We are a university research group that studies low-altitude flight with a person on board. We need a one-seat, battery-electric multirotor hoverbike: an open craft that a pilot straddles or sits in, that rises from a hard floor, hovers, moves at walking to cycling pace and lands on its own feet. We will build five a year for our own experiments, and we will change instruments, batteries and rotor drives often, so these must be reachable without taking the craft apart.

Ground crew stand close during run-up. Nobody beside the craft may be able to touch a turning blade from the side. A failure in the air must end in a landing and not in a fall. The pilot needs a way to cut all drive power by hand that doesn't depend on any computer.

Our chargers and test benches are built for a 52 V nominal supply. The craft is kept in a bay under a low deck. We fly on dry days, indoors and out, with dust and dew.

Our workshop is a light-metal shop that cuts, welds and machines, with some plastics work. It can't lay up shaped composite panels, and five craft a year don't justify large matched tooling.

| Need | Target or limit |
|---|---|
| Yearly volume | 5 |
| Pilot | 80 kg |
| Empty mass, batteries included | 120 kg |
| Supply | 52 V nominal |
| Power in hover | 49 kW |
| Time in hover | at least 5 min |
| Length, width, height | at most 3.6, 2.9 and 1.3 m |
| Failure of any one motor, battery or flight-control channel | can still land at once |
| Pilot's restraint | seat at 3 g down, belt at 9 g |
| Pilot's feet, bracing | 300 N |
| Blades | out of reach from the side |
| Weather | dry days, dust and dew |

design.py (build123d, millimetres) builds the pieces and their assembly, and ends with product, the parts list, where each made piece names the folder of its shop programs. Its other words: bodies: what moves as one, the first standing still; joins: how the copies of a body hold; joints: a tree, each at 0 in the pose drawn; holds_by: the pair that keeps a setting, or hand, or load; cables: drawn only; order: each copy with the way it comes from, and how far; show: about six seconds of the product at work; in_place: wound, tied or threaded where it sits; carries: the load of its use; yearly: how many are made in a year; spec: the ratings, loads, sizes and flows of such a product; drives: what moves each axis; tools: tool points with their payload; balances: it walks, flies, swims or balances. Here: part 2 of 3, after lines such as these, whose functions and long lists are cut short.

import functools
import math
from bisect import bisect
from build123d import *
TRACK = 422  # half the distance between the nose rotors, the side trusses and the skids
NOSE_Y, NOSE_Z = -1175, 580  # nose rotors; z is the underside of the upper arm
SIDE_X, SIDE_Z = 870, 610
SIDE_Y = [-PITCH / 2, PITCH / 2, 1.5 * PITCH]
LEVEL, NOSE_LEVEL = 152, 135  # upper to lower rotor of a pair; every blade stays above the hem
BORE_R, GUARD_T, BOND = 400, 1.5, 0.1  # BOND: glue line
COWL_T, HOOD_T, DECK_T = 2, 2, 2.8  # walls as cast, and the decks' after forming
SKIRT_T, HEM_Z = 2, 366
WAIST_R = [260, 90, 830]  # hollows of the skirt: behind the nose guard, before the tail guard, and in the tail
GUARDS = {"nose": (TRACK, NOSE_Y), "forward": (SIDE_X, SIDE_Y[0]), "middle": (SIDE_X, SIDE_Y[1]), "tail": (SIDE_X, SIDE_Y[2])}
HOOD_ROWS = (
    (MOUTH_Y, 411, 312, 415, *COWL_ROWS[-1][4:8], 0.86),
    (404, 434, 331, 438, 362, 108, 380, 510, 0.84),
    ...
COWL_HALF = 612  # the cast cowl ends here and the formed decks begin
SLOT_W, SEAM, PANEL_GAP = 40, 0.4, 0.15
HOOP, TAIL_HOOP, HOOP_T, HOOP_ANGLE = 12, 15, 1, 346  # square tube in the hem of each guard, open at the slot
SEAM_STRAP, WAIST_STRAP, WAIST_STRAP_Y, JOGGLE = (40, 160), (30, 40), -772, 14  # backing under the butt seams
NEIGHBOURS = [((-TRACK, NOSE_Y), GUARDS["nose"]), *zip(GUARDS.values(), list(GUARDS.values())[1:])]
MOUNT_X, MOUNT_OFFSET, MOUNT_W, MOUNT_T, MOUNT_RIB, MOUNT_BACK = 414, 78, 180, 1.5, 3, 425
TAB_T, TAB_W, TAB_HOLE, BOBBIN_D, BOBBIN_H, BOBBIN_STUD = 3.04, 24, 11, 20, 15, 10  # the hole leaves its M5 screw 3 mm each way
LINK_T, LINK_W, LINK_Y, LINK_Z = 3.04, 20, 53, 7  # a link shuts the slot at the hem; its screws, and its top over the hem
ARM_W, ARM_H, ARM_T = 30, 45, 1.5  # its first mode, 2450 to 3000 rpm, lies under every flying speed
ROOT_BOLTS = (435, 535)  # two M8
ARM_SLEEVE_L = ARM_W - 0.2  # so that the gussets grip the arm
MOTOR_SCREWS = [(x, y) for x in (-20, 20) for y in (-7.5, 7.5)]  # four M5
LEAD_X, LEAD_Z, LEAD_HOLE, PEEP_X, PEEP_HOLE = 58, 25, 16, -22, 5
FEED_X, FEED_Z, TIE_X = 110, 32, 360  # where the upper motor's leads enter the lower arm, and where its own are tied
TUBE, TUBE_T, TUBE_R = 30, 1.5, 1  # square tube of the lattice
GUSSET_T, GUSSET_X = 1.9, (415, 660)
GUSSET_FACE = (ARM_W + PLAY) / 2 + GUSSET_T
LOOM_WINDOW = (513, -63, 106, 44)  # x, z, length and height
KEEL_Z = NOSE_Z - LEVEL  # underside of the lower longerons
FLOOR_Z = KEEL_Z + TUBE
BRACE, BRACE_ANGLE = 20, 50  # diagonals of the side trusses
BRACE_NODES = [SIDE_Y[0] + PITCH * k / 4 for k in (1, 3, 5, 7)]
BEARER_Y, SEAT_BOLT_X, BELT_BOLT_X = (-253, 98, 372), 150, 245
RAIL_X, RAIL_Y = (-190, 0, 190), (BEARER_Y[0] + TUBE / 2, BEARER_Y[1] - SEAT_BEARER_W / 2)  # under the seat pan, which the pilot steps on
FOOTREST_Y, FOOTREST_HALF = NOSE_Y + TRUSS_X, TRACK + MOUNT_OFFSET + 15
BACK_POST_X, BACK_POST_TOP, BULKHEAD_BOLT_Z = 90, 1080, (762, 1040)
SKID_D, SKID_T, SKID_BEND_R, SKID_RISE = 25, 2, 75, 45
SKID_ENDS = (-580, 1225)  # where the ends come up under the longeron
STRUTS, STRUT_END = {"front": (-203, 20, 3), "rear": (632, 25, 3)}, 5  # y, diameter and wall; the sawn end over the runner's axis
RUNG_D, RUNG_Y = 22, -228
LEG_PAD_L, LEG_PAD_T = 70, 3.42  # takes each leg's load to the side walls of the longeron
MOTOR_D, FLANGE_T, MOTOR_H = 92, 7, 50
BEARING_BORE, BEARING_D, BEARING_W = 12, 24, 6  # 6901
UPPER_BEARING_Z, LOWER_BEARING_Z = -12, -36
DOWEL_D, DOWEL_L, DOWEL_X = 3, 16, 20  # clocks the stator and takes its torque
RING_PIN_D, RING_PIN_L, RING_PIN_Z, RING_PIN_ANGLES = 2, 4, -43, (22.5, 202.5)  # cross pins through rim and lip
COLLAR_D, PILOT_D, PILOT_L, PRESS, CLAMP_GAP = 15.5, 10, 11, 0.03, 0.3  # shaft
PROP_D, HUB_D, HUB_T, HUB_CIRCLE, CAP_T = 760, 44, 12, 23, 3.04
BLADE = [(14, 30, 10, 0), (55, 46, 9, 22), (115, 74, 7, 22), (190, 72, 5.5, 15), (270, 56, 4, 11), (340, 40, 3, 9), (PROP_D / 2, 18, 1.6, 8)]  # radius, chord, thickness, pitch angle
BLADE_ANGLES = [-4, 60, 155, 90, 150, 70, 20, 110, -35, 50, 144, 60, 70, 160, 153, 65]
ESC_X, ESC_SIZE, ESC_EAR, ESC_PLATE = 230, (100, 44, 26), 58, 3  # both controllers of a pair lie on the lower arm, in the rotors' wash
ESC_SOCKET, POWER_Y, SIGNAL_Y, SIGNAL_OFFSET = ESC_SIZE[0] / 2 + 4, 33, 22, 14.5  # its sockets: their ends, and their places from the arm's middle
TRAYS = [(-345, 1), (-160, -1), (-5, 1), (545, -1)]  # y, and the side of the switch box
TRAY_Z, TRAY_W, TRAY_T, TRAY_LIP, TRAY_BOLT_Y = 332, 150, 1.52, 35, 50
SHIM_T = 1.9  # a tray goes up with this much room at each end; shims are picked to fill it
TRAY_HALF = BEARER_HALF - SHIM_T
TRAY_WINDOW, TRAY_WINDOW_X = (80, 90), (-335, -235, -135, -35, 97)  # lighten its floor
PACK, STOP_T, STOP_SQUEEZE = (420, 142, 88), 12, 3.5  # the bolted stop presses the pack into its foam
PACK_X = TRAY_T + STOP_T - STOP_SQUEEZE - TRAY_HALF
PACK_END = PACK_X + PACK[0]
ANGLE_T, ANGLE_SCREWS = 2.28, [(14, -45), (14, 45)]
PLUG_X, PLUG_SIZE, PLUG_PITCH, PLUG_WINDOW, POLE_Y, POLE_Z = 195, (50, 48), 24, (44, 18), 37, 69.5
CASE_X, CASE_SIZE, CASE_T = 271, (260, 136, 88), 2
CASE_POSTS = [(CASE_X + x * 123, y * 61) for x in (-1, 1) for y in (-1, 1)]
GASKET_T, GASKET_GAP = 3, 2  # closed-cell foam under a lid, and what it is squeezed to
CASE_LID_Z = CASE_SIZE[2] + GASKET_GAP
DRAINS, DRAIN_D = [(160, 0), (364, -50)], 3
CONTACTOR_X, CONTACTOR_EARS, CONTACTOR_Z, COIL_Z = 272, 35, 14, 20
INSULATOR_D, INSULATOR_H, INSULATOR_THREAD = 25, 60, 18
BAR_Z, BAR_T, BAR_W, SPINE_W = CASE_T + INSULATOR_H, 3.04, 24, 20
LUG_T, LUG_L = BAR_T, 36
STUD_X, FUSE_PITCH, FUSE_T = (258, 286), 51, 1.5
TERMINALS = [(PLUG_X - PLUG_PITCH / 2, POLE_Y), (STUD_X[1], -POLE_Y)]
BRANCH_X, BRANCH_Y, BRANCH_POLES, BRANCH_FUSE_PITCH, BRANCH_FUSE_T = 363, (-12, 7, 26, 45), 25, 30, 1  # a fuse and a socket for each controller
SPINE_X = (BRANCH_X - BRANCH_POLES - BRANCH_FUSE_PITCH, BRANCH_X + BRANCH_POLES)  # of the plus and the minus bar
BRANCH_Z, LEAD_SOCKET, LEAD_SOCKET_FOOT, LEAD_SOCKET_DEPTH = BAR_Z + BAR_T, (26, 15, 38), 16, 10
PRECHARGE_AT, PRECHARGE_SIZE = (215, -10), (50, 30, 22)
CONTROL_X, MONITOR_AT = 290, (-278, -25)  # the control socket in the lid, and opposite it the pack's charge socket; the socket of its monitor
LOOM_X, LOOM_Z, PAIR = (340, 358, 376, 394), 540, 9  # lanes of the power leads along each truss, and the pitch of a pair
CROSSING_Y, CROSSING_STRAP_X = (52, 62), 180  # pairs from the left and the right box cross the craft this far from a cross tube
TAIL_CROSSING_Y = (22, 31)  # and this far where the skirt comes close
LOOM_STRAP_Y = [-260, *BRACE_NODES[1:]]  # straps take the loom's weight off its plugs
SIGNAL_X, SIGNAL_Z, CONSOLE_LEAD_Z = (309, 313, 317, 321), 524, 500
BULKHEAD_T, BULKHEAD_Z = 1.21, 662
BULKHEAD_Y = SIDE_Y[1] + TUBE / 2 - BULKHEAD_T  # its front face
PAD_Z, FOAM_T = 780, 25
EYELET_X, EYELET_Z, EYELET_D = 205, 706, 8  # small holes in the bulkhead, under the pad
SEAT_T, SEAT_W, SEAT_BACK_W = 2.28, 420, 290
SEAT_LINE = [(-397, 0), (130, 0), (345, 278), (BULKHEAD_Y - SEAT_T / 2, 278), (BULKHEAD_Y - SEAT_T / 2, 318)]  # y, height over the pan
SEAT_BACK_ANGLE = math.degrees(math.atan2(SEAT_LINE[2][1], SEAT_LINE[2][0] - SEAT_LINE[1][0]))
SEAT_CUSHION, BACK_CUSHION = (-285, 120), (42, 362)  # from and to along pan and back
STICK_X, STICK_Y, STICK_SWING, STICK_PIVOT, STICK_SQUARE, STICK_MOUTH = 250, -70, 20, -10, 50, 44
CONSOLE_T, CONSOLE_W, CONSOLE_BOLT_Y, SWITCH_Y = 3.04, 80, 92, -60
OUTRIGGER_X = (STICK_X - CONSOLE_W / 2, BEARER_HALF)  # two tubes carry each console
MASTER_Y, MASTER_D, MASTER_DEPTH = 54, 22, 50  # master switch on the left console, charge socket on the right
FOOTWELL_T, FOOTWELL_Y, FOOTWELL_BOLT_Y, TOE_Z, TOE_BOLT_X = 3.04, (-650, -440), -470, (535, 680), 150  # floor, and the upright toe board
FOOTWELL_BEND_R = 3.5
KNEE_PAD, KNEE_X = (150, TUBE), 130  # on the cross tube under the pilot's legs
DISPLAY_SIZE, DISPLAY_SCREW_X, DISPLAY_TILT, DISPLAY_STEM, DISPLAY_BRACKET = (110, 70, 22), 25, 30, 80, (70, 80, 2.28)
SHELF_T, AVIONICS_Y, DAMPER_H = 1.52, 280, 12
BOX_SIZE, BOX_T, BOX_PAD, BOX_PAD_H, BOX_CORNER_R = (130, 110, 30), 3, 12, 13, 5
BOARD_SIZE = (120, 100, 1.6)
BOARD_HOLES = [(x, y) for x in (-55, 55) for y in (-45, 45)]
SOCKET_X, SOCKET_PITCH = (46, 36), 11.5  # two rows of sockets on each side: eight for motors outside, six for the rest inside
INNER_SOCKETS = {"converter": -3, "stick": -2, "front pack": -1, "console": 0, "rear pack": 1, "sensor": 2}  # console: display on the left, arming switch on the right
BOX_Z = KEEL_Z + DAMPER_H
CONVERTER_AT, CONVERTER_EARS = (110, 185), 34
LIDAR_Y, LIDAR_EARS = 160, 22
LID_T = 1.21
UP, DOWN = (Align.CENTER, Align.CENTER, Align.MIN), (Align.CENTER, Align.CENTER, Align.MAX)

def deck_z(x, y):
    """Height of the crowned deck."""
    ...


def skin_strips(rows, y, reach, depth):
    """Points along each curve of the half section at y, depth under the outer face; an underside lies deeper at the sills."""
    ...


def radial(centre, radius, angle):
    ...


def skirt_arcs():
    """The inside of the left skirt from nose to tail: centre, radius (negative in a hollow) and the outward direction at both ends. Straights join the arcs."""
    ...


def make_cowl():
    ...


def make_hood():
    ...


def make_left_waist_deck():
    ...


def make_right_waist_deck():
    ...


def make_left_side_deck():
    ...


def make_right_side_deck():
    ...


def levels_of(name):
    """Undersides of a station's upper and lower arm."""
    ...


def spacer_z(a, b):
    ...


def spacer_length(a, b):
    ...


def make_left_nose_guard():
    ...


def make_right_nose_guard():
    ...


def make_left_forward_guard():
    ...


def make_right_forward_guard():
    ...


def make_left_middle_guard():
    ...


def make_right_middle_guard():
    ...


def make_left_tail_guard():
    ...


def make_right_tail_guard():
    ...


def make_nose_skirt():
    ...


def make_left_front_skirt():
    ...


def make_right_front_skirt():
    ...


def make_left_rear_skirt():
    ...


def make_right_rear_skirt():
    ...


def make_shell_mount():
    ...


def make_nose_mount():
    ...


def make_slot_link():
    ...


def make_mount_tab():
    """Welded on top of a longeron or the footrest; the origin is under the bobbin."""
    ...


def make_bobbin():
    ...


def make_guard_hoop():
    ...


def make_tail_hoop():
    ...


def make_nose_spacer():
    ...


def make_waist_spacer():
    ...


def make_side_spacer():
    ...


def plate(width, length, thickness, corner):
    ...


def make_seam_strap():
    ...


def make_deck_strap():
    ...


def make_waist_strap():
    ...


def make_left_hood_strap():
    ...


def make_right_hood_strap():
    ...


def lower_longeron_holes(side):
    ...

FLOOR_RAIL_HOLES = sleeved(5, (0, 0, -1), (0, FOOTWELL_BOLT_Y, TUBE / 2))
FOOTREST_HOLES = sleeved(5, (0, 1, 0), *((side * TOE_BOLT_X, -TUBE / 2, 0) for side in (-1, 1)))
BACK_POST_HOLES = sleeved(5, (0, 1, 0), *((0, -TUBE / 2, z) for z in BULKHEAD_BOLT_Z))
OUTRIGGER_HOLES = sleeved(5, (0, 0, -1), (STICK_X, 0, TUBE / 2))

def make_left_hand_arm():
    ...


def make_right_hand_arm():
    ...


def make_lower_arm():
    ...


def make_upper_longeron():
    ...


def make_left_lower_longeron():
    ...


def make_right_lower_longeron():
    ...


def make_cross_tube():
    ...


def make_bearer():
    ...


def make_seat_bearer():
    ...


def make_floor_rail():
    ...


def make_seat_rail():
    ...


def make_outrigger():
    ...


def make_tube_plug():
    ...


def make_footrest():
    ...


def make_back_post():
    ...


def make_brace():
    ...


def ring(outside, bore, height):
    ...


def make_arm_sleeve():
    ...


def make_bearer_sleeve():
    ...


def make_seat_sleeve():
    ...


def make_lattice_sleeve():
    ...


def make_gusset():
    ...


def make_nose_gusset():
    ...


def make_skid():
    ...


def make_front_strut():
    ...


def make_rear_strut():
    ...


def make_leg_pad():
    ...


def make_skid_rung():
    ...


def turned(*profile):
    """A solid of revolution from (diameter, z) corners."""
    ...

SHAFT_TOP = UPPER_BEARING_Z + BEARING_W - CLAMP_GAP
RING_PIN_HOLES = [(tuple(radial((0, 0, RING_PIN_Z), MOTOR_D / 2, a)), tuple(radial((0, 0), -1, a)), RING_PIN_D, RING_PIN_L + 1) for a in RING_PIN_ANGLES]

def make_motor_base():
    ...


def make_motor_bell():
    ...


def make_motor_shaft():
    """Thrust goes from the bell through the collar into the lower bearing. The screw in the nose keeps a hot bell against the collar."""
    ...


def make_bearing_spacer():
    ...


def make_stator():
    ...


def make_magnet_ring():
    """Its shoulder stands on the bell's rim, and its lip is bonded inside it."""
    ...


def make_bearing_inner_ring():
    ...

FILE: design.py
def make_bearing_outer_ring():
    return turned((16.4, 0), (BEARING_D - 0.6, 0), (BEARING_D, 0.3), (BEARING_D, BEARING_W - 0.3), (BEARING_D - 0.6, BEARING_W), (16.4, BEARING_W))


def grommet(wall):
    return turned((12, -wall - 1.5), (19, -wall - 1.5), (19, -wall), (LEAD_HOLE, -wall), (LEAD_HOLE, 0), (19, 0), (19, 1.5), (12, 1.5))


def propeller(spin):
    """Lifts when it turns anticlockwise from above (spin 1) or clockwise (-1)."""
    sections = []
    for radius, chord, thick, angle in BLADE:
        at = lambda c, t: Vector(radius, spin * c * chord, t * thick).rotate(Axis.X, spin * angle)
        sections.append(Face(Wire([Edge.make_bezier(at(0.45, -0.1), at(0.25, 1.2), at(-0.55, -0.1)), Edge.make_bezier(at(-0.55, -0.1), at(0.25, -0.8), at(0.45, -0.1))])))
    with BuildPart() as blade:
        loft(sections)
    with BuildPart() as part:
        Cylinder(HUB_D / 2, HUB_T, rotation=(0, 0, 90))
        with PolarLocations(0, 2):
            add(blade.part)
        Hole(PILOT_D / 2)
        with PolarLocations(HUB_CIRCLE / 2, 4, 45):
            Hole(2.1)
    return part.part


def make_anticlockwise_propeller():
    return propeller(1)


def make_clockwise_propeller():
    return propeller(-1)


def make_propeller_cap():
    """Four screws tie it to the bell, so the screw in its middle carries no torque."""
    with BuildPart() as part:
        Cylinder(HUB_D / 2 - 2, CAP_T, align=UP)
        Hole(2.75)
        with PolarLocations(HUB_CIRCLE / 2, 4, 45):
            Hole(2.25)
    return part.part


def make_speed_controller():
    """Its base plate lies on the arm, and its fins stand along the wash."""
    length, width, height = ESC_SIZE
    with BuildPart() as part:
        Box(*ESC_SIZE, align=UP)
        with Locations((0, 0, height)), GridLocations(8, 0, 11, 1):
            Box(5, width, 10, align=DOWN, mode=Mode.SUBTRACT)
        Box(2 * ESC_EAR + 12, width, ESC_PLATE, align=UP)
        with GridLocations(2 * ESC_EAR, 0, 2, 1):
            Hole(2.25)
        with Locations((0, 0, POWER_Y - ARM_W / 2)), GridLocations(length, 0, 2, 1):  # keyed sockets: three phases outboard, supply inboard
            Box(2 * ESC_SOCKET - length, 20, 11)
        with Locations((length / 2, SIGNAL_OFFSET, SIGNAL_Y - ARM_W / 2)):
            Box(2 * ESC_SOCKET - length, 8, 8)
    return part.part


# ================================================================ packs and switchgear
def folded(points, thickness, radius):
    """The section of a bent sheet whose middle runs through the points."""
    points = [Vector(p) for p in points]
    ways = [(b - a).normalized() for a, b in zip(points, points[1:])]
    turns = [0, *(a.cross(b).Z for a, b in zip(ways, ways[1:])), 0]
    mitres = [(a + b).rotate(Axis.Z, 90) / (1 + a.dot(b)) for a, b in zip(ways[:1] + ways, ways + ways[-1:])]
    corners = [[(p + m * side * thickness / 2, turn * side) for p, m, turn in zip(points, mitres, turns)][::-side] for side in (-1, 1)]
    with BuildSketch() as section:
        Polygon(*(p for p, _ in corners[0] + corners[1]), align=None)
        for point, turn in corners[0] + corners[1]:
            if turn:
                fillet(section.vertices().sort_by_distance(point)[0], radius if turn > 0 else radius + thickness)
    return section.sketch


TRAY_BOLT_Z = KEEL_Z + TUBE / 2 - TRAY_Z
PLUG_SCREWS = [(0, -18), (0, 18)]
PLUG_AT = Pos(PLUG_X, POLE_Y)


def floor_holes():
    """Through tray and case alike; the service plug's link is pulled out downward."""
    with BuildSketch() as holes:
        with Locations(PLUG_AT):
            RectangleRounded(*PLUG_WINDOW, 3)
            with Locations(PLUG_SCREWS):
                Circle(2.25)
        with Locations(TERMINALS[1]):
            Circle(4.5)
        with Locations(DRAINS):
            Circle(DRAIN_D / 2)
    return holes.sketch


def make_tray():
    x, y, z, top = TRAY_HALF - TRAY_T / 2, TRAY_W / 2 - TRAY_T / 2, -TRAY_T / 2, TRAY_BOLT_Z + 13
    lips = folded([(-y, TRAY_LIP), (-y, z), (y, z), (y, TRAY_LIP)], TRAY_T, 2)
    ends = folded([(-x, top), (-x, z), (x, z), (x, top)], TRAY_T, 2)
    holes = floor_holes()
    with BuildPart() as part:
        extrude(Plane.YZ * lips, amount=TRAY_HALF - 5, both=True)
        extrude(Plane.XZ * ends, amount=TRAY_W / 2 - 5, both=True)
        with Locations([(PACK_END + x, y) for x, y in ANGLE_SCREWS]):
            Hole(2.25, 5)
        with BuildSketch():
            add(holes)
            with Locations([(x, 0) for x in TRAY_WINDOW_X]):
                RectangleRounded(*TRAY_WINDOW, 15)
        extrude(amount=-TRAY_T, mode=Mode.SUBTRACT)
        with Locations(Plane.YZ * Pos(0, TRAY_BOLT_Z)), GridLocations(2 * TRAY_BOLT_Y, 0, 2, 1):
            Hole(3)
    return part.part


def make_tray_shim():
    with BuildPart() as part:
        with BuildSketch():
            RectangleRounded(24, 2 * TRAY_BOLT_Y + 24, 4)
            with GridLocations(0, 2 * TRAY_BOLT_Y, 1, 2):
                Circle(3, mode=Mode.SUBTRACT)
        extrude(amount=SHIM_T)
    return part.part


def make_pack():
    length, width, height = PACK
    with BuildPart() as part:
        with BuildSketch(Plane.YZ):
            RectangleRounded(width, height, 4, align=(Align.CENTER, Align.MIN))
        extrude(amount=length)
        with Locations((length / 2, 0, height)), GridLocations(length / 15, 0, 14, 1):  # seams between the cells and the monitor
            Box(2, width, 2, mode=Mode.SUBTRACT)
        with Locations((length, 0, POLE_Z)), GridLocations(0, 2 * POLE_Y, 1, 2):  # shrouded poles, keyed apart
            Box(12, 18, 18)
        with Locations((-PACK_X, 0, height)), Locations((-CONTROL_X, 0), MONITOR_AT):
            Box(14, 14, 8)
    return part.part


def make_end_stop():
    return plate(120, 60, STOP_T, 5)


def make_pack_stop():
    section = folded([(ANGLE_T / 2, 24), (ANGLE_T / 2, ANGLE_T / 2), (24, ANGLE_T / 2)], ANGLE_T, 3)
    with BuildPart() as part:
        extrude(Plane.XZ * section, amount=58, both=True)
        with Locations(ANGLE_SCREWS):
            Hole(2.25)
    return part.part


def strap(loop, width, buckle_at, buckle):
    with BuildPart() as part:
        with BuildSketch(Plane.YZ):
            Polygon(*loop, align=None)
            offset(amount=1.2)
            Polygon(*loop, align=None, mode=Mode.SUBTRACT)
        extrude(amount=width / 2, both=True)
        with Locations((0, *buckle_at)):
            Box(*buckle, align=UP)
    return part.part


def make_pack_strap():
    half = [(TRAY_W / 2, -TRAY_T), (TRAY_W / 2, TRAY_LIP + 1), (PACK[1] / 2, PACK[2])]
    return strap(half + [(-y, z) for y, z in half[::-1]], 25, (30, PACK[2]), (31, 36, 6))


def tie(height, reach):
    """Round a tube and the pairs of power leads beside it."""
    half = [(TUBE / 2, 0), (reach + 4, ARM_H / 2 - PAIR), (reach + 4, ARM_H / 2 + PAIR + 2), (TUBE / 2, height)]
    return strap(half + [(-y, z) for y, z in half[::-1]], 10, (0, height), (10, 14, 2.4))


def make_lead_tie():
    return tie(ARM_H, POWER_Y)


def make_crossing_strap():
    return tie(TUBE, CROSSING_Y[1])


def make_tail_strap():
    return tie(TUBE, TAIL_CROSSING_Y[1])


def make_loom_strap():
    """Hangs the loom under an upper longeron; the origin is on the longeron's underside, and y points inboard."""
    inner, outer, middle = TRACK - SIGNAL_X[0] + 2, TRACK - LOOM_X[-1] - PAIR, LOOM_Z - NOSE_Z
    loop = [(outer, middle - 4), (inner, middle - 4), (inner, middle + 4), (TUBE / 2, TUBE), (-TUBE / 2, TUBE), (-TUBE / 2, 0)]
    return strap(loop, 20, (0, TUBE), (20, 28, 2.4))


def make_window_liner():
    x, z, length, height = LOOM_WINDOW
    with BuildPart() as part:
        for grow, start, thickness in ((3, -1, 1), (0, 0, GUSSET_T), (3, GUSSET_T, 1)):
            with BuildSketch(Pos(x, z, start)):
                RectangleRounded(length + 2 * grow, height + 2 * grow, 6 + grow)
                RectangleRounded(length - 2, height - 2, 5, mode=Mode.SUBTRACT)
            extrude(amount=thickness)
    return part.part


def make_service_plug():
    with BuildPart() as part:
        Box(*PLUG_SIZE, INSULATOR_H, align=UP)
        chamfer(part.edges().filter_by(Axis.Z), 4)
        Box(40, 14, 28, align=DOWN)  # handle of the link
        Box(30, 14, 22, align=DOWN, mode=Mode.SUBTRACT)
        with Locations(PLUG_SCREWS):
            Hole(2, 10)
        with Locations((0, 0, INSULATOR_H)), GridLocations(PLUG_PITCH, 0, 2, 1):
            Hole(4, INSULATOR_THREAD)
    return part.part


CONTACTOR_SCREWS = [(CONTACTOR_X + way * CONTACTOR_EARS, POLE_Y) for way in (-1, 1)]
BRANCHES = [(BRANCH_X, y) for y in BRANCH_Y]
SPINE_Y = (BRANCH_Y[0] - 7, BRANCH_Y[-1] + 7)


def make_switch_case():
    length, width, height = CASE_SIZE
    holes = floor_holes()
    with BuildPart() as part:
        with BuildSketch(Pos(CASE_X, 0)):
            RectangleRounded(length, width, 7)
        extrude(amount=height)
        offset(amount=-CASE_T, openings=part.faces().sort_by(Axis.Z)[-1])
        with Locations(CASE_POSTS):
            Cylinder(5.5, height, align=UP)
            Cylinder(4.25, CASE_LID_Z, align=UP)  # the lid stops on these
        with Locations(CONTACTOR_SCREWS):
            Cylinder(6, CONTACTOR_Z, align=UP)
        with Locations((BRANCH_X, sum(SPINE_Y) / 2)), GridLocations(2 * BRANCH_POLES, 0, 2, 1):  # ribs under the sockets
            Box(3, SPINE_Y[1] - SPINE_Y[0], BRANCH_Z - LEAD_SOCKET_FOOT, align=UP)
        with Locations([(x, y, CASE_LID_Z) for x, y in CASE_POSTS] + [(x, y, CONTACTOR_Z) for x, y in CONTACTOR_SCREWS]):
            Hole(1.7, 12.5)
        extrude(holes, amount=CASE_T, mode=Mode.SUBTRACT)
        with Locations(Plane.YZ.offset(CASE_X - length / 2)), Locations((-POLE_Y, POLE_Z), (POLE_Y, POLE_Z)):
            Hole(LEAD_HOLE / 2, 3)
    return part.part


def switch_cover(thickness, post_hole, control_hole, play):
    with BuildPart() as part:
        with BuildSketch():
            with Locations((CASE_X, 0)):
                RectangleRounded(*CASE_SIZE[:2], 7)
            with Locations(CASE_POSTS):
                Circle(post_hole / 2, mode=Mode.SUBTRACT)
            with Locations(BRANCHES):
                RectangleRounded(LEAD_SOCKET[0] + play, LEAD_SOCKET[1] + play, 3, mode=Mode.SUBTRACT)
            with Locations((CONTROL_X, 0)):
                Circle(control_hole / 2, mode=Mode.SUBTRACT)
        extrude(amount=thickness)
    return part.part


def make_switch_lid():
    return switch_cover(CASE_T, 4.5, 12.5, 1)


def make_switch_gasket():
    return switch_cover(GASKET_T, 9, 17, 0)


def make_control_socket():
    return turned((0, -10), (16, -10), (16, 0), (12, 0), (12, 11), (9, 11), (9, 3), (0, 3))


def make_contactor():
    with BuildPart() as part:
        with BuildSketch():
            SlotOverall(2 * CONTACTOR_EARS + 12, 16)
        extrude(amount=3)
        Cylinder(28, BAR_Z - CONTACTOR_Z, align=UP)
        with GridLocations(STUD_X[1] - STUD_X[0], 0, 2, 1):
            Cylinder(4, BAR_Z - CONTACTOR_Z + 16, align=UP)
        with GridLocations(2 * CONTACTOR_EARS, 0, 2, 1):
            Hole(2.3)
    return part.part


def fuse(pitch, bolt, thickness, body):
    with BuildPart() as part:
        Box(pitch + 2 * bolt + 2, 2 * bolt + 1, thickness, align=UP)
        Box(*body, align=UP)
        with GridLocations(pitch, 0, 2, 1):
            Hole(bolt / 2 + 0.3)
    return part.part


def make_fuse():
    return fuse(FUSE_PITCH, 8, FUSE_T, (28, 24, 14))


def make_branch_fuse():
    return fuse(BRANCH_FUSE_PITCH, 5, BRANCH_FUSE_T, (16, 12, 8))


def bar(spine_x, pole_y):
    """An L: one leg from the main terminal, the other along the four branches."""
    start = min(SPINE_Y[0], pole_y - BAR_W / 2)
    with BuildPart() as part:
        with BuildSketch():
            with Locations((STUD_X[1] - 11, pole_y)):
                Rectangle(spine_x - STUD_X[1] + 11, BAR_W, align=(Align.MIN, Align.CENTER))
            with Locations((spine_x, start)):
                Rectangle(SPINE_W, SPINE_Y[1] - start, align=(Align.CENTER, Align.MIN))
            fillet(vertices(), 1)
            with Locations((STUD_X[1], pole_y)):
                Circle(4.3, mode=Mode.SUBTRACT)
            with Locations([(spine_x, y) for y in BRANCH_Y]):
                Circle(2.75, mode=Mode.SUBTRACT)
        extrude(amount=BAR_T)
    return part.part


def make_bus_bar():
    return bar(SPINE_X[0], POLE_Y)


def make_minus_bar():
    return bar(SPINE_X[1], -POLE_Y)


def make_lead_socket():
    """Both poles in one housing, which stands out of the lid; z = 0 is the face of its terminals."""
    length, width, height = LEAD_SOCKET
    with BuildPart() as part:
        Box(2 * BRANCH_POLES + 14, width + 2, LEAD_SOCKET_FOOT, align=DOWN)
        Box(length + 2, width + 2, CASE_LID_Z - GASKET_T - BRANCH_Z, align=UP)
        with BuildSketch():
            RectangleRounded(length, width, 3)
        extrude(amount=height)
        with BuildSketch(Plane.XY.offset(height)) as mouth:
            Rectangle(length - 4, width - 4)
            chamfer(mouth.vertices().group_by(Axis.X)[0], 2.5)  # the key
        extrude(amount=-LEAD_SOCKET_DEPTH, mode=Mode.SUBTRACT)
        with GridLocations(2 * BRANCH_POLES, 0, 2, 1):
            Hole(2.5, 13)
    return part.part


def make_insulator():
    with BuildPart() as part:
        with BuildSketch():
            RegularPolygon(INSULATOR_D / 2, 6, major_radius=False)
        extrude(amount=INSULATOR_H)
        with Locations((0, 0, 0), (0, 0, INSULATOR_H)):
            Hole(4, INSULATOR_THREAD)
    return part.part


def make_cable_lug():
    with BuildPart() as part:
        with Locations((10, 0)):
            Box(28, 18, LUG_T, align=(Align.MAX, Align.CENTER, Align.MIN))
        Hole(4.2)
        with BuildSketch(Plane.YZ.offset(-LUG_L)), Locations((0, 7.5)):
            Circle(7)
        extrude(amount=21)
    return part.part


def make_precharge_module():
    return plate(*PRECHARGE_SIZE, 3)


# ================================================================ cockpit
def arch(bottom):
    """What fits under the hood just behind its lip, from z = bottom up."""
    strips = skin_strips(HOOD_ROWS, BULKHEAD_Y - FOAM_T, SIDE_X, HOOD_T + 4)
    points = [(round(p.X), round(p.Z)) for p in strips[0][:1] + strips[1][1:]]
    with BuildSketch() as outline:
        with BuildLine():
            for k in (0, 2, 4):
                ThreePointArc(*points[k:k + 3])
            Polyline(points[-1], (points[-1][0], bottom), (0, bottom), points[0])
        make_face()
        mirror(about=Plane.YZ)
    return outline.sketch


BULKHEAD_BOLTS = [(side * BACK_POST_X, z) for z in BULKHEAD_BOLT_Z for side in (1, -1)]


def make_bulkhead():
    outline = arch(BULKHEAD_Z)
    with BuildPart() as part:
        extrude(outline, amount=BULKHEAD_T, dir=(0, 0, 1))
        with Locations(BULKHEAD_BOLTS):
            Hole(3)
        with Locations((-EYELET_X, EYELET_Z), (EYELET_X, EYELET_Z)):
            Hole(EYELET_D / 2)
        with Locations((0, 920)), GridLocations(200, 140, 3, 2):  # lightening holes behind the pad
            Hole(62)
    return part.part


def make_back_pad():
    outline = arch(PAD_Z)
    with BuildPart() as part:
        extrude(outline, amount=FOAM_T, dir=(0, 0, 1))
    return part.part


SEAT_BOLTS = [(side * SEAT_BOLT_X, y) for y in BEARER_Y[:2] for side in (1, -1)]
SEAT_BACK = Plane((0, SEAT_LINE[1][0], SEAT_T / 2)).rotated((SEAT_BACK_ANGLE, 0, 0))


def make_seat():
    section = folded([(y, z + SEAT_T / 2) for y, z in SEAT_LINE], SEAT_T, 3)
    with BuildPart() as part:
        extrude(Plane.YZ * section, amount=SEAT_W / 2, both=True)
        with BuildSketch(SEAT_BACK):  # the back narrows toward the top
            Polygon((SEAT_W / 2, 60), (SEAT_W, 60), (SEAT_W, 500), (SEAT_BACK_W / 2, 500), (SEAT_BACK_W / 2, 280), align=None)
            mirror(about=Plane.YZ)
            with Locations((0, 170)), GridLocations(130, 125, 2, 2):  # lightening holes behind the cushion
                Circle(48)
        extrude(amount=100, both=True, mode=Mode.SUBTRACT)
        with BuildSketch(), Locations(SEAT_BOLTS):  # slots take up the scatter of the bends and the welded lattice
            SlotOverall(12, 9, rotation=90)
        extrude(amount=SEAT_T, mode=Mode.SUBTRACT)
        with BuildSketch(Plane.XZ.offset(-BULKHEAD_Y) * Pos(0, -FLOOR_Z)), Locations(BULKHEAD_BOLTS[:2]):
            SlotOverall(9, 6, rotation=90)
        extrude(amount=SEAT_T, mode=Mode.SUBTRACT)
    return part.part


def cushion(width, start, end):
    with BuildPart() as part:
        with BuildSketch(Pos(0, (start + end) / 2)):
            RectangleRounded(width, end - start, 12)
        extrude(amount=FOAM_T)
    return part.part


def make_seat_cushion():
    return cushion(SEAT_W - 10, *SEAT_CUSHION)


def make_back_cushion():
    return cushion(SEAT_BACK_W, *BACK_CUSHION)


def make_knee_pad():
    return plate(*KNEE_PAD, FOAM_T, 5)


def make_footwell():
    """Floor and toe board: they keep the pilot's feet in the craft and off the nose guards. He braces against the board's top edge."""
    toe, floor = FOOTREST_Y + (TUBE + FOOTWELL_T) / 2, FOOTWELL_T / 2
    section = folded([(toe, TOE_Z[1] - FLOOR_Z), (toe, TOE_Z[0] - FLOOR_Z), *((y, floor) for y in FOOTWELL_Y)], FOOTWELL_T, FOOTWELL_BEND_R)
    with BuildPart() as part:
        extrude(Plane.YZ * section, amount=SEAT_W / 2, both=True)
        with Locations([(x, FOOTWELL_BOLT_Y) for x in RAIL_X]):
            Hole(3, 5)
        with BuildSketch(Plane.XZ.offset(-toe) * Pos(0, NOSE_Z - TUBE / 2 - FLOOR_Z)), GridLocations(2 * TOE_BOLT_X, 0, 2, 1):
            SlotOverall(9, 6, rotation=90)
        extrude(amount=FOOTWELL_T, both=True, mode=Mode.SUBTRACT)
    return part.part


DISPLAY_FACE = Pos(0, -DISPLAY_BRACKET[2] / 2, DISPLAY_STEM) * Rot(DISPLAY_TILT - 90, 0, 180) * Pos(0, 50, DISPLAY_BRACKET[2] / 2)


def make_display_bracket():
    """Welded to the front of the cross tube between the pilot's knees; the origin is on the tube's lower edge."""
    width, length, thickness = DISPLAY_BRACKET
    knee = (-thickness / 2, DISPLAY_STEM)
    section = folded([(-thickness / 2, 3), knee, radial(knee, length, 90 + DISPLAY_TILT)], thickness, 3)
    with BuildPart() as part:
        extrude(Plane.YZ * section, amount=width / 2, both=True)
        with Locations(DISPLAY_FACE), GridLocations(2 * DISPLAY_SCREW_X, 0, 2, 1):
            Hole(2.25, 5)
    return part.part


def make_display():
    length, width, height = DISPLAY_SIZE
    with BuildPart() as part:
        with BuildSketch():
            RectangleRounded(length, width, 6)
        extrude(amount=height)
        with Locations((-8, 0, height)):  # screen
            Box(length - 30, width - 14, 2, mode=Mode.SUBTRACT)
        with Locations((length / 2 - 12, 0, height)), GridLocations(0, 30, 1, 2):  # warning lamp and sounder
            Hole(6, 1)
        with GridLocations(2 * DISPLAY_SCREW_X, 0, 2, 1):
            Hole(2, 10)
    return part.part


def make_lap_belt():
    top = SEAT_T + FOAM_T + 1
    half = [(SEAT_W / 2 + 6, top), (SEAT_W / 2 + 16, 1), (BELT_BOLT_X + 16, 1)]
    section = folded([(-x, z) for x, z in half[::-1]] + half, 2, 3)
    with BuildPart() as part:
        extrude(Plane.XZ * section, amount=24, both=True)
        with Locations((0, 0, top)):
            Box(75, 56, 14, align=UP)
        with GridLocations(2 * BELT_BOLT_X, 0, 2, 1):
            Hole(4.5)
    return part.part


CONSOLE_BOLTS = [(0, way * CONSOLE_BOLT_Y) for way in (-1, 1)]
STICK_SCREWS = [(x * STICK_SQUARE / 2, y * STICK_SQUARE / 2) for x in (-1, 1) for y in (-1, 1)]


def make_console():
    """Bridges two outriggers; the origin is under the stick."""
    with BuildPart() as part:
        with BuildSketch():
            RectangleRounded(CONSOLE_W, 2 * CONSOLE_BOLT_Y + TUBE, 10)
        extrude(amount=CONSOLE_T)
        Hole(STICK_MOUTH / 2)
        with Locations(STICK_SCREWS):
            Hole(2.25)
        with Locations(CONSOLE_BOLTS):
            Hole(3)
        with Locations((0, SWITCH_Y)):
            Hole(6.25)
        with Locations((0, MASTER_Y)):
            Hole(MASTER_D / 2 + 0.25)
    return part.part


def make_stick_base():
    with BuildPart() as part:
        Box(60, 60, 36, align=DOWN)
        Hole(STICK_MOUTH / 2, 30)
        with Locations(STICK_SCREWS):
            Hole(2, 10)
        with Locations(Plane.YZ * Pos(0, STICK_PIVOT)):
            Hole(2.525, 27.05)
    return part.part


def make_stick_gimbal():
    with BuildPart() as part:
        Cylinder(18, 8)
        Cylinder(2.5, 54, rotation=(0, 90, 0))
        Hole(12)
        with Locations(Plane.XZ):
            Hole(2.025, 16.55)
    return part.part

def make_stick_grip():
    handle = turned((0, -5), (10, -5), (10, 32), (40, 36), (40, 41), (27, 46), (33, 85), (28, 112), (36, 122), (30, 134), (0, 135))
    with BuildPart() as part:
        add(handle)
        Cylinder(2, 33, rotation=(90, 0, 0))
    return part.part


def make_toggle_switch():
    """Its lever must be lifted over a gate before it moves. z = 0 is the console's underside."""
    lever = turned((0, 0), (12, 0), (12, 11), (5, 11), (5, 16), (9, 18), (9, 30), (0, 31))
    with BuildPart() as part:
        Box(36, 30, 24, align=DOWN)
        add(lever)
    return part.part


PANEL_BODY = [(0, -MASTER_DEPTH), (34, -MASTER_DEPTH), (34, 0), (MASTER_D, 0), (MASTER_D, 12)]


def make_master_switch():
    body = turned(*PANEL_BODY, (0, 12))
    with BuildPart() as part:
        add(body)
        Box(18, 3, 28, align=UP)  # its key
    return part.part


def make_charge_socket():
    return turned(*PANEL_BODY, (20, 12), (20, 18), (0, 18))  # with its cap on


# ================================================================ avionics
def make_avionics_box():
    length, width, height = BOX_SIZE
    with BuildPart() as part:
        with BuildSketch():
            RectangleRounded(length, width, BOX_CORNER_R + BOX_T)
        extrude(amount=height)
        with BuildSketch(Plane.XY.offset(BOX_PAD_H)):
            RectangleRounded(length - 2 * BOX_T, width - 2 * BOX_T, BOX_CORNER_R)
        extrude(amount=height, mode=Mode.SUBTRACT)
        with BuildSketch(Plane.XY.offset(BOX_T)):  # leaves a ledge for the board at each end
            RectangleRounded(length - 2 * BOX_T - 2 * BOX_PAD, width - 2 * BOX_T, BOX_CORNER_R)
        extrude(amount=height, mode=Mode.SUBTRACT)
        with Locations(BOARD_HOLES):
            Hole(1.5)
    return part.part


def make_avionics_lid():
    with BuildPart() as part:
        with BuildSketch():
            RectangleRounded(*BOX_SIZE[:2], BOX_CORNER_R + BOX_T)
            with GridLocations(sum(SOCKET_X), 0, 2, 1):
                RectangleRounded(17, 8 * SOCKET_PITCH, 5, mode=Mode.SUBTRACT)
            with Locations(BOARD_HOLES):
                Circle(1.7, mode=Mode.SUBTRACT)
        extrude(amount=LID_T)
    return part.part


def make_avionics_seal():
    """Closes the lid's windows round the leads. A knife slit through each row lets the plugs pass"""
    with BuildPart() as part:
        with BuildSketch():
            RectangleRounded(*BOX_SIZE[:2], BOX_CORNER_R + BOX_T)
            with Locations(BOARD_HOLES):
                Circle(3.5, mode=Mode.SUBTRACT)
            with GridLocations(2 * SOCKET_X[0], SOCKET_PITCH, 2, 8):
                Circle(1.5, mode=Mode.SUBTRACT)
            with Locations([(side * SOCKET_X[1], place * SOCKET_PITCH) for side in (-1, 1) for place in INNER_SOCKETS.values()]):
                Circle(2, mode=Mode.SUBTRACT)
        extrude(amount=GASKET_T)
    return part.part


def make_flight_board():
    with BuildPart() as part:
        with BuildSketch():
            Rectangle(*BOARD_SIZE[:2])
            with Locations(BOARD_HOLES):
                Circle(1.6, mode=Mode.SUBTRACT)
        extrude(amount=BOARD_SIZE[2])
    return part.part


SHELF_BOLTS = [(side * SEAT_BOLT_X, y) for y in BEARER_Y[1:] for side in (1, -1)]
DAMPERS = [(x, AVIONICS_Y + y) for x, y in BOARD_HOLES]
CONVERTER_SCREWS = [(side * CONVERTER_AT[0] + way * CONVERTER_EARS, CONVERTER_AT[1]) for side in (1, -1) for way in (1, -1)]
LIDAR_SCREWS = [(way * LIDAR_EARS, LIDAR_Y) for way in (1, -1)]
BOX_LID_Z = BOX_SIZE[2] + GASKET_GAP
PILLAR_H = BOX_LID_Z - BOX_PAD_H - BOARD_SIZE[2]


def make_avionics_shelf():
    with BuildPart() as part:
        with BuildSketch():
            with Locations((0, (BEARER_Y[1] + BEARER_Y[2]) / 2)):
                RectangleRounded(2 * SEAT_BOLT_X + 32, BEARER_Y[2] - BEARER_Y[1] + TUBE, 10)
            with Locations((0, AVIONICS_Y)), GridLocations(112, 0, 3, 1):
                RectangleRounded(70, 110, 15, mode=Mode.SUBTRACT)
            with Locations(SHELF_BOLTS + [(0, LIDAR_Y)]):
                Circle(4.5, mode=Mode.SUBTRACT)
            with Locations(DAMPERS + CONVERTER_SCREWS + LIDAR_SCREWS):
                Circle(1.7, mode=Mode.SUBTRACT)
        extrude(amount=SHELF_T)
    return part.part


def make_damper():
    return turned((3, 0), (12, 0), (12, 2), (9, DAMPER_H / 2), (12, DAMPER_H - 2), (12, DAMPER_H), (3, DAMPER_H), (3, DAMPER_H + 6), (0, DAMPER_H + 6), (0, 6), (3, 6))


def make_pillar():
    with BuildPart() as part:
        with BuildSketch():
            RegularPolygon(2.75, 6, major_radius=False)
        extrude(amount=PILLAR_H)
        Cylinder(1.5, 7, align=DOWN)
        with Locations((0, 0, PILLAR_H)):
            Hole(1.5, 7)
    return part.part


def make_converter():
    with BuildPart() as part:
        Box(2 * CONVERTER_EARS + 10, 44, 20, align=UP)
        with Locations((0, 0, 20)), GridLocations(8, 0, 7, 1):
            Box(5, 44, 5, align=DOWN, mode=Mode.SUBTRACT)
        with GridLocations(2 * CONVERTER_EARS, 0, 2, 1):
            Hole(1.5, 7)
    return part.part


def make_height_sensor():
    with BuildPart() as part:
        Box(2 * LIDAR_EARS + 10, 24, 16, align=DOWN)
        with GridLocations(22, 0, 2, 1):
            Cylinder(9, 30, align=DOWN)
        with GridLocations(2 * LIDAR_EARS, 0, 2, 1):
            Hole(1.5, 7)
    return part.part


def make_receiver_bracket():
    """z = 0 lies on the back posts and the origin between their upper bolts."""
    section = folded([(-14, SHELF_T / 2), (30, SHELF_T / 2), (30, 80)], SHELF_T, 2)
    with BuildPart() as part:
        extrude(Plane.YZ * section, amount=BACK_POST_X + TUBE / 2, both=True)
        with GridLocations(2 * BACK_POST_X, 0, 2, 1):
            Hole(3)
    return part.part


def make_satellite_receiver():
    return turned((0, 0), (62, 0), (62, 10), (50, 16), (0, 17))


# ================================================================ standard parts
def screw(d, length, head_d, head_h, key, domed=False):
    blank = turned((0, -length), (d, -length), (d, 0), (head_d, 0), *([(head_d, 0.2 * head_h), (0.8 * head_d, 0.65 * head_h), (0.5 * head_d, head_h)] if domed else [(head_d, head_h)]), (0, head_h))
    with BuildPart() as part:
        add(blank)
        with BuildSketch(Plane.XY.offset(head_h)):
            RegularPolygon(key / 2, 6, major_radius=False)
        extrude(amount=-0.55 * head_h, mode=Mode.SUBTRACT)
    return part.part


def cap_screw(d, length):  # ISO 4762
    head_d, key = {4: (7, 3), 5: (8.5, 4), 8: (13, 6)}[d]
    return screw(d, length, head_d, d, key)


def button_screw(d, length):  # ISO 7380
    head_d, key = {3: (5.7, 2), 4: (7.6, 2.5), 5: (9.5, 3), 8: (14, 5)}[d]
    return screw(d, length, head_d, 0.55 * d, key, domed=True)


def nut(d, flats, height, collar=0):
    with BuildPart() as part:
        with BuildSketch():
            RegularPolygon(flats / 2, 6, major_radius=False)
        extrude(amount=height)
        if collar:
            Cylinder(0.45 * flats, collar, align=UP)
        Hole(d / 2)
    return part.part


def lock_nut(d):  # ISO 7040
    return nut(d, *{4: (7, 3.2, 5), 5: (8, 4.7, 6.2), 8: (13, 6.8, 9.2)}[d])


def pin(d, length):
    return turned((0, 0), (d - 0.6, 0), (d, 0.3), (d, length - 0.3), (d - 0.6, length), (0, length))


def tapping_screw():  # 4.2 x 13
    return turned((0, -13), (0.8, -13), (4.2, -9.6), (4.2, 0), (8, 0), (8, 2), (5.2, 3.5), (0, 3.5))


def insert(d, length):
    return turned((d, 0), (d, -length), (d + 1, -length), (d + 1, 0))


# ================================================================ places; side 1 is the pilot's left
SIDES, OVER, ALONG_X = (1, -1), Rot(180, 0, 0), Rot(0, 90, 0)


def facing(side):
    return Rot(0, 0, 90 - 90 * side)


def on_gusset(x, z, hand, out=0):
    """On the outer face of one of a station's gussets, with z pointing away from it."""
    return Pos(x, hand * (GUSSET_FACE + out), z) * Rot(-90 * hand, 0, 0)


def on_arm(x, z, hand):
    return on_gusset(x, z, hand, ARM_W / 2 - GUSSET_FACE)


def under_deck(x, y):
    """A glue line under the deck, with z pointing away from it."""
    down = (deck_z(x + 1, y) - deck_z(x - 1, y), deck_z(x, y + 1) - deck_z(x, y - 1), -2)
    return Plane((x, y, deck_z(x, y) - DECK_T - PANEL_GAP), x_dir=(2, 0, down[0]), z_dir=down).location


def between(a, b, side):
    first, second = (Vector(side * x, y, spacer_z(a, b)) for x, y in (a, b))
    return Plane((first + second) / 2, z_dir=second - first).location


STATIONS = [Pos(side * x, y, NOSE_Z) * Rot(0, 0, 90) if name == "nose" else Pos(side * x, y, SIDE_Z) * facing(-side) for side in SIDES for name, (x, y) in GUARDS.items()]
ROTORS = [at * Pos(0, 0, z - at.position.Z) for at, name in zip(STATIONS, [*GUARDS] * 2) for z in levels_of(name)]
ROTOR_NAMES = [f"{side} {name} {level} rotor" for side in ("left", "right") for name in GUARDS for level in ("upper", "lower")]
SPINS = [side * turn * level for side in SIDES for turn in (1, -1, 1, -1) for level in (1, -1)]
HANDS = [side * hand for side in SIDES for hand in (1, -1, -1, 1)]  # side on which an upper motor's leads enter its arm
PROPS = [Pos(at.position) * Pos(0, 0, -MOTOR_H - HUB_T / 2) * Rot(0, 0, angle) for at, angle in zip(ROTORS, BLADE_ANGLES)]
BELLS = [at * Pos(0, 0, MOTOR_H + HUB_T / 2) for at in PROPS]
BEARINGS = [at * Pos(0, 0, z) for at in ROTORS for z in (UPPER_BEARING_Z, LOWER_BEARING_Z)]
RING_PINS = [at * Plane(mouth, z_dir=along).location for at in BELLS for mouth, along, _, _ in RING_PIN_HOLES]
CONTROLLERS = [at * on_arm(ESC_X, ARM_H / 2, hand) for at in ROTORS[1::2] for hand in SIDES]
GROMMETS = [at * (on_arm(FEED_X, FEED_Z, 1) if k % 2 else on_arm(LEAD_X, LEAD_Z, HANDS[k // 2])) for k, at in enumerate(ROTORS)]
HEMS = [at * Pos(0, 0, HEM_Z - at.position.Z) for at in STATIONS]
HOOPS = [at * Rot(0, 0, 180 - HOOP_ANGLE / 2) for at in HEMS]
MOUNTS = [at * Pos(MOUNT_X, way * MOUNT_OFFSET) for at in STATIONS for way in SIDES]
LINKS = [at * Pos(MOUNT_X, 0, LINK_Z) * OVER for at in HEMS]
SPACERS = [(between(*pair, side), spacer_length(*pair)) for pair in NEIGHBOURS for side in SIDES][1:]
SPACER_SCREWS = [at * end * Pos(0, 0, length / 2 + GUARD_T) for at, length in SPACERS for end in (Location(), OVER)]
TAIL_Y = skirt_arcs()[-1][0].Y - WAIST_R[2]  # inside of the skirt, in the middle of the tail
LEG_Y = (SKID_ENDS[0], STRUTS["front"][0], STRUTS["rear"][0], SKID_ENDS[1])
BRACE_RUN = BRACE + (LEVEL - TUBE) / 2 * math.tan(math.radians(BRACE_ANGLE))
BRACES = [Pos(side * TRACK, y - way * BRACE_RUN, (FLOOR_Z + NOSE_Z) / 2) * facing(way) * Rot(BRACE_ANGLE, 0, 0) for side in SIDES for y in BRACE_NODES for way in SIDES]
BAYS = [Pos(0, y, TRAY_Z) * facing(side) for y, side in TRAYS]
TRAY_BOLTS = [Pos(0, y + way * TRAY_BOLT_Y, KEEL_Z + TUBE / 2) * Rot(0, 90 * side, 0) for side in SIDES for y, _ in TRAYS for way in SIDES]
CASE_SCREWS = [*(Pos(x, y, CONTACTOR_Z + 3) for x, y in CONTACTOR_SCREWS), *(Pos(x, y, CASE_LID_Z + CASE_T) for x, y in CASE_POSTS)]
LUGS = [at * Pos(*p, BAR_Z) for at in BAYS for p in TERMINALS]
TERMINAL_STACKS = [at * Pos(*p, BAR_Z + t) for at in BAYS for p, t in zip([*TERMINALS, (STUD_X[0] - FUSE_PITCH, POLE_Y)], (LUG_T, LUG_T + BAR_T, FUSE_T))]
BRANCH_SCREWS = [Pos(x, y, BRANCH_Z + t) for x, t in ((SPINE_X[0], BRANCH_FUSE_T), (BRANCH_X - BRANCH_POLES, BRANCH_FUSE_T), (SPINE_X[1], BAR_T)) for y in BRANCH_Y]
CONSOLES = [Pos(side * STICK_X, STICK_Y, SIDE_Z) for side in SIDES]
OUTRIGGERS = [Pos(0, STICK_Y + y, SIDE_Z - TUBE / 2) * facing(side) for side in SIDES for _, y in CONSOLE_BOLTS]
BACK_POST_Y = SIDE_Y[1] + TUBE
FORWARD, AFT = Rot(90, 0, 0), Rot(-90, 0, 180)
GUSSETS = [at * Pos(0, y) * FORWARD for at in STATIONS for y in (GUSSET_FACE, GUSSET_T - GUSSET_FACE)]
LOWER_LONGERONS, UPPER_LONGERONS = ([Pos(side * TRACK, 0, z + TUBE / 2) for side in SIDES] for z in (KEEL_Z, NOSE_Z))
FOOTREST, BACK_POSTS = Pos(0, FOOTREST_Y, NOSE_Z - TUBE / 2), [Pos(side * BACK_POST_X, BACK_POST_Y) for side in SIDES]
FLOOR_RAILS = [Pos(x, 0, KEEL_Z + TUBE / 2) for x in RAIL_X]
FOOTWELL_BOLTS = [*(at * Pos(0, FOOTWELL_BOLT_Y) for at in FLOOR_RAILS), *(FOOTREST * Pos(side * TOE_BOLT_X, 0) * AFT for side in SIDES)]
DASH = Pos(0, SIDE_Y[0] - TUBE / 2, SIDE_Z)
DRILLED = [*zip(LOWER_LONGERONS, map(lower_longeron_holes, SIDES)), *((at, FLOOR_RAIL_HOLES) for at in FLOOR_RAILS), (FOOTREST, FOOTREST_HOLES),
           *((at, BACK_POST_HOLES) for at in BACK_POSTS), *((at, OUTRIGGER_HOLES) for at in OUTRIGGERS)]
LATTICE_SLEEVES = [at * Plane(mouth, z_dir=along).location for at, holes in DRILLED for mouth, along, _, _ in holes[1::2]]
# Bolts through the bearers and through the back posts: place, and the thickness held under head and under nut.
FLOOR_BOLTS = [*((p, SEAT_T, SHELF_T * (p in SHELF_BOLTS)) for p in SEAT_BOLTS), *((p, 0, SHELF_T) for p in SHELF_BOLTS[2:]), *(((side * BELT_BOLT_X, BEARER_Y[1]), 2, 0) for side in SIDES)]
POST_BOLTS = [*((p, SEAT_T, 0) for p in BULKHEAD_BOLTS[:2]), *((p, 0, SHELF_T) for p in BULKHEAD_BOLTS[2:])]
BOX = Pos(0, AVIONICS_Y, BOX_Z)
RECEIVER_AT = Vector(0, BACK_POST_Y + 60, BULKHEAD_BOLT_Z[1] + 30 + SHELF_T / 2)


def copies(piece, places):
    return [at * piece for at in places]


if __name__ == "__main__":
    assembly = Compound(children=[
        make_cowl(),  # Cowl-1
        make_hood(),  # Hood-1
        make_left_waist_deck(),  # Left waist deck-1
        make_right_waist_deck(),  # Right waist deck-1
        make_left_side_deck(),  # Left side deck-1
        make_right_side_deck(),  # Right side deck-1
        Pos(TRACK, NOSE_Y, HEM_Z) * make_left_nose_guard(),  # Left nose guard-1
        Pos(SIDE_X, SIDE_Y[0], HEM_Z) * make_left_forward_guard(),  # Left forward guard-1
        Pos(SIDE_X, SIDE_Y[1], HEM_Z) * make_left_middle_guard(),  # Left middle guard-1
        Pos(SIDE_X, SIDE_Y[2], HEM_Z) * make_left_tail_guard(),  # Left tail guard-1
        Pos(-TRACK, NOSE_Y, HEM_Z) * make_right_nose_guard(),  # Right nose guard-1
        Pos(-SIDE_X, SIDE_Y[0], HEM_Z) * make_right_forward_guard(),  # Right forward guard-1
        Pos(-SIDE_X, SIDE_Y[1], HEM_Z) * make_right_middle_guard(),  # Right middle guard-1
        Pos(-SIDE_X, SIDE_Y[2], HEM_Z) * make_right_tail_guard(),  # Right tail guard-1
        Pos(0, 0, HEM_Z) * make_nose_skirt(),  # Nose skirt-1
        Pos(0, 0, HEM_Z) * make_left_front_skirt(),  # Left front skirt-1
        Pos(0, 0, HEM_Z) * make_right_front_skirt(),  # Right front skirt-1
        Pos(0, 0, HEM_Z) * make_left_rear_skirt(),  # Left rear skirt-1
        Pos(0, 0, HEM_Z) * make_right_rear_skirt(),  # Right rear skirt-1
        *copies(make_guard_hoop(), [at * Pos(0, 0, HOOP / 2) for at in HOOPS[:3] + HOOPS[4:7]]),  # Guard hoop
        *copies(make_tail_hoop(), [at * Pos(0, 0, TAIL_HOOP / 2) for at in HOOPS[3::4]]),  # Tail hoop
        SPACERS[0][0] * make_nose_spacer(),  # Nose spacer-1
        *copies(make_waist_spacer(), [at for at, _ in SPACERS[1:3]]),  # Waist spacer
        *copies(make_side_spacer(), [at for at, _ in SPACERS[3:]]),  # Side spacer
        *copies(tapping_screw(), SPACER_SCREWS),  # Spacer screw
        Pos(0, TAIL_Y - BOND / 2, HEM_Z + 90) * FORWARD * make_seam_strap(),  # Seam strap-1
        *copies(make_deck_strap(), [under_deck(side * COWL_HALF, 0) * facing(side) for side in SIDES]),  # Deck strap
        *copies(make_waist_strap(), [under_deck(side * COWL_HALF, WAIST_STRAP_Y) * facing(side) for side in SIDES]),  # Waist strap
        make_left_hood_strap(),  # Left hood strap-1
        make_right_hood_strap(),  # Right hood strap-1
        *copies(make_shell_mount(), STATIONS[1:4] + STATIONS[5:]),  # Shell mount
        *copies(make_nose_mount(), STATIONS[::4]),  # Nose mount
        *copies(insert(5, 10), [at * Pos(0, 0, TAB_T + BOBBIN_H) * OVER for at in MOUNTS]),  # Mount insert
        *copies(make_bobbin(), [at * Pos(0, 0, TAB_T) for at in MOUNTS]),  # Bobbin
        *copies(make_mount_tab(), MOUNTS),  # Mount tab
        *copies(ring(20, 5.3, 1.5), [at * OVER for at in MOUNTS]),  # Mount washer
        *copies(cap_screw(5, 10), [at * OVER * Pos(0, 0, 1.5) for at in MOUNTS]),  # Mount screw
        *copies(make_slot_link(), LINKS),  # Slot link
        *copies(insert(5, 10), [at * Pos(0, way * LINK_Y) for at in LINKS for way in SIDES]),  # Link insert
        *copies(button_screw(5, 10), [at * Pos(0, way * LINK_Y, LINK_T) for at in LINKS for way in SIDES]),  # Link screw

        *copies(make_skid(), [Pos(side * TRACK, 0, SKID_D / 2) for side in SIDES]),  # Skid
        *copies(make_front_strut(), [Pos(side * TRACK, STRUTS["front"][0], SKID_D / 2) for side in SIDES]),  # Front strut
        *copies(make_rear_strut(), [Pos(side * TRACK, STRUTS["rear"][0], SKID_D / 2) for side in SIDES]),  # Rear strut
        Pos(0, RUNG_Y, SKID_D / 2) * make_skid_rung(),  # Skid rung-1
        *copies(make_leg_pad(), [Pos(side * TRACK, y, KEEL_Z - LEG_PAD_T) for side in SIDES for y in LEG_Y]),  # Leg pad
        LOWER_LONGERONS[0] * make_left_lower_longeron(),  # Left lower longeron-1
        LOWER_LONGERONS[1] * make_right_lower_longeron(),  # Right lower longeron-1
        *copies(make_upper_longeron(), UPPER_LONGERONS),  # Upper longeron
        *copies(make_brace(), BRACES),  # Brace
        *copies(make_bearer(), [Pos(0, y, KEEL_Z + TUBE / 2) for y in BEARER_Y[::2]]),  # Bearer
        Pos(0, BEARER_Y[1], KEEL_Z + TUBE / 2) * make_seat_bearer(),  # Seat bearer-1
        *copies(make_seat_rail(), FLOOR_RAILS),  # Seat rail
        *copies(make_floor_rail(), FLOOR_RAILS),  # Floor rail
        *copies(make_outrigger(), OUTRIGGERS),  # Outrigger
        *copies(make_tube_plug(), [at * Pos(OUTRIGGER_X[0], 0) * ALONG_X * OVER for at in OUTRIGGERS]),  # Tube plug
        *copies(make_cross_tube(), [Pos(0, y, SIDE_Z + TUBE / 2 - drop) for drop in (LEVEL, 0) for y in SIDE_Y]),  # Cross tube
        *copies(make_gusset(), GUSSETS[2:8] + GUSSETS[10:]),  # Gusset
        *copies(make_nose_gusset(), GUSSETS[:2] + GUSSETS[8:10]),  # Nose gusset
        FOOTREST * make_footrest(),  # Footrest-1
        *copies(make_back_post(), BACK_POSTS),  # Back post
        *copies(make_lattice_sleeve(), LATTICE_SLEEVES),  # Lattice sleeve
        *copies(make_bearer_sleeve(), [Pos(*p, FLOOR_Z) * OVER for p, _, _ in FLOOR_BOLTS if p[1] != BEARER_Y[1]]),  # Bearer sleeve
        *copies(make_seat_sleeve(), [Pos(*p, FLOOR_Z) * OVER for p, _, _ in FLOOR_BOLTS if p[1] == BEARER_Y[1]]),  # Seat sleeve
        *copies(make_window_liner(), GUSSETS),  # Window liner
        *copies(make_lead_tie(), [at * Pos(TIE_X, 0) for at in ROTORS[1::2]]),  # Lead tie
        *copies(make_crossing_strap(), [Pos(side * CROSSING_STRAP_X, SIDE_Y[1], FLOOR_Z) for side in SIDES]),  # Crossing strap
        *copies(make_tail_strap(), [Pos(side * CROSSING_STRAP_X, SIDE_Y[2], FLOOR_Z) for side in SIDES]),  # Tail strap
        *copies(make_loom_strap(), [Pos(side * TRACK, y, NOSE_Z) * Rot(0, 0, 90 * side) for side in SIDES for y in LOOM_STRAP_Y]),  # Loom strap

        *copies(make_left_hand_arm(), [at for at, hand in zip(ROTORS[::2], HANDS) if hand > 0]),  # Left hand arm
        *copies(make_right_hand_arm(), [at for at, hand in zip(ROTORS[::2], HANDS) if hand < 0]),  # Right hand arm
        *copies(make_lower_arm(), ROTORS[1::2]),  # Lower arm
        *copies(make_arm_sleeve(), [at * Pos(x, ARM_SLEEVE_L / 2, ARM_H / 2) * FORWARD for at in ROTORS for x in ROOT_BOLTS]),  # Arm sleeve
        *copies(cap_screw(8, 45), [at * on_gusset(x, ARM_H / 2, 1) for at in ROTORS for x in ROOT_BOLTS]),  # Root bolt
        *copies(lock_nut(8), [at * on_gusset(x, ARM_H / 2, -1) for at in ROTORS for x in ROOT_BOLTS]),  # Root nut
        *copies(grommet(ARM_T), GROMMETS),  # Grommet
        *copies(make_motor_base(), ROTORS),  # Motor base
        *copies(cap_screw(5, 10), [at * Pos(x, y, ARM_T) for at in ROTORS for x, y in MOTOR_SCREWS]),  # Motor screw
        *copies(make_stator(), ROTORS),  # Stator
        *copies(pin(DOWEL_D, DOWEL_L), [at * Pos(DOWEL_X, 0, -DOWEL_L - 0.5) for at in ROTORS]),  # Stator dowel
        *copies(make_bearing_outer_ring(), BEARINGS),  # Bearing outer ring
        *copies(make_bearing_inner_ring(), BEARINGS),  # Bearing inner ring
        *copies(make_bearing_spacer(), [at * Pos(0, 0, BEARING_W) for at in BEARINGS[1::2]]),  # Bearing spacer
        *copies(make_motor_shaft(), BELLS),  # Motor shaft
        *copies(ring(15, 5.3, 1.2), [at * Pos(0, 0, SHAFT_TOP + CLAMP_GAP) for at in BELLS]),  # Shaft washer
        *copies(button_screw(5, 10), [at * Pos(0, 0, SHAFT_TOP + CLAMP_GAP + 1.2) for at in BELLS]),  # Shaft screw
        *copies(make_motor_bell(), BELLS),  # Motor bell
        *copies(make_magnet_ring(), BELLS),  # Magnet ring
        *copies(pin(RING_PIN_D, RING_PIN_L), RING_PINS),  # Ring pin
        *copies(make_anticlockwise_propeller(), [at for at, spin in zip(PROPS, SPINS) if spin > 0]),  # Anticlockwise propeller
        *copies(make_clockwise_propeller(), [at for at, spin in zip(PROPS, SPINS) if spin < 0]),  # Clockwise propeller
        *copies(make_propeller_cap(), [at * OVER * Pos(0, 0, HUB_T / 2) for at in PROPS]),  # Propeller cap
        *copies(cap_screw(4, 25), [at * OVER * Pos(0, 0, HUB_T / 2 + CAP_T) * p for at in PROPS for p in PolarLocations(HUB_CIRCLE / 2, 4, 45)]),  # Propeller screw
        *copies(button_screw(5, 10), [at * OVER * Pos(0, 0, HUB_T / 2 + CAP_T) for at in PROPS]),  # Nose screw
        *copies(make_speed_controller(), CONTROLLERS),  # Speed controller
        *copies(cap_screw(4, 45), [at * Pos(way * ESC_EAR, 0, ESC_PLATE) for at in CONTROLLERS[::2] for way in SIDES]),  # Controller screw
        *copies(lock_nut(4), [at * Pos(way * ESC_EAR, 0, ESC_PLATE) for at in CONTROLLERS[1::2] for way in SIDES]),  # Controller nut

        *copies(make_tray(), BAYS),  # Tray
        *copies(make_tray_shim(), [Pos(side * TRAY_HALF, y, KEEL_Z + TUBE / 2) * Rot(0, 90 * side, 0) for y, _ in TRAYS for side in SIDES]),  # Tray shim
        *copies(cap_screw(5, 45), [at * Pos(0, 0, TRAY_HALF - TRAY_T) * OVER for at in TRAY_BOLTS]),  # Tray bolt
        *copies(lock_nut(5), [at * Pos(0, 0, TRACK + TUBE / 2) for at in TRAY_BOLTS]),  # Tray nut
        *copies(make_pack(), [at * Pos(PACK_X, 0) for at in BAYS]),  # Battery pack
        *copies(make_end_stop(), [at * Pos(TRAY_T - TRAY_HALF, 0, PACK[2] / 2) * Plane.YZ.location for at in BAYS]),  # End stop
        *copies(make_pack_stop(), [at * Pos(PACK_END, 0) for at in BAYS]),  # Pack stop
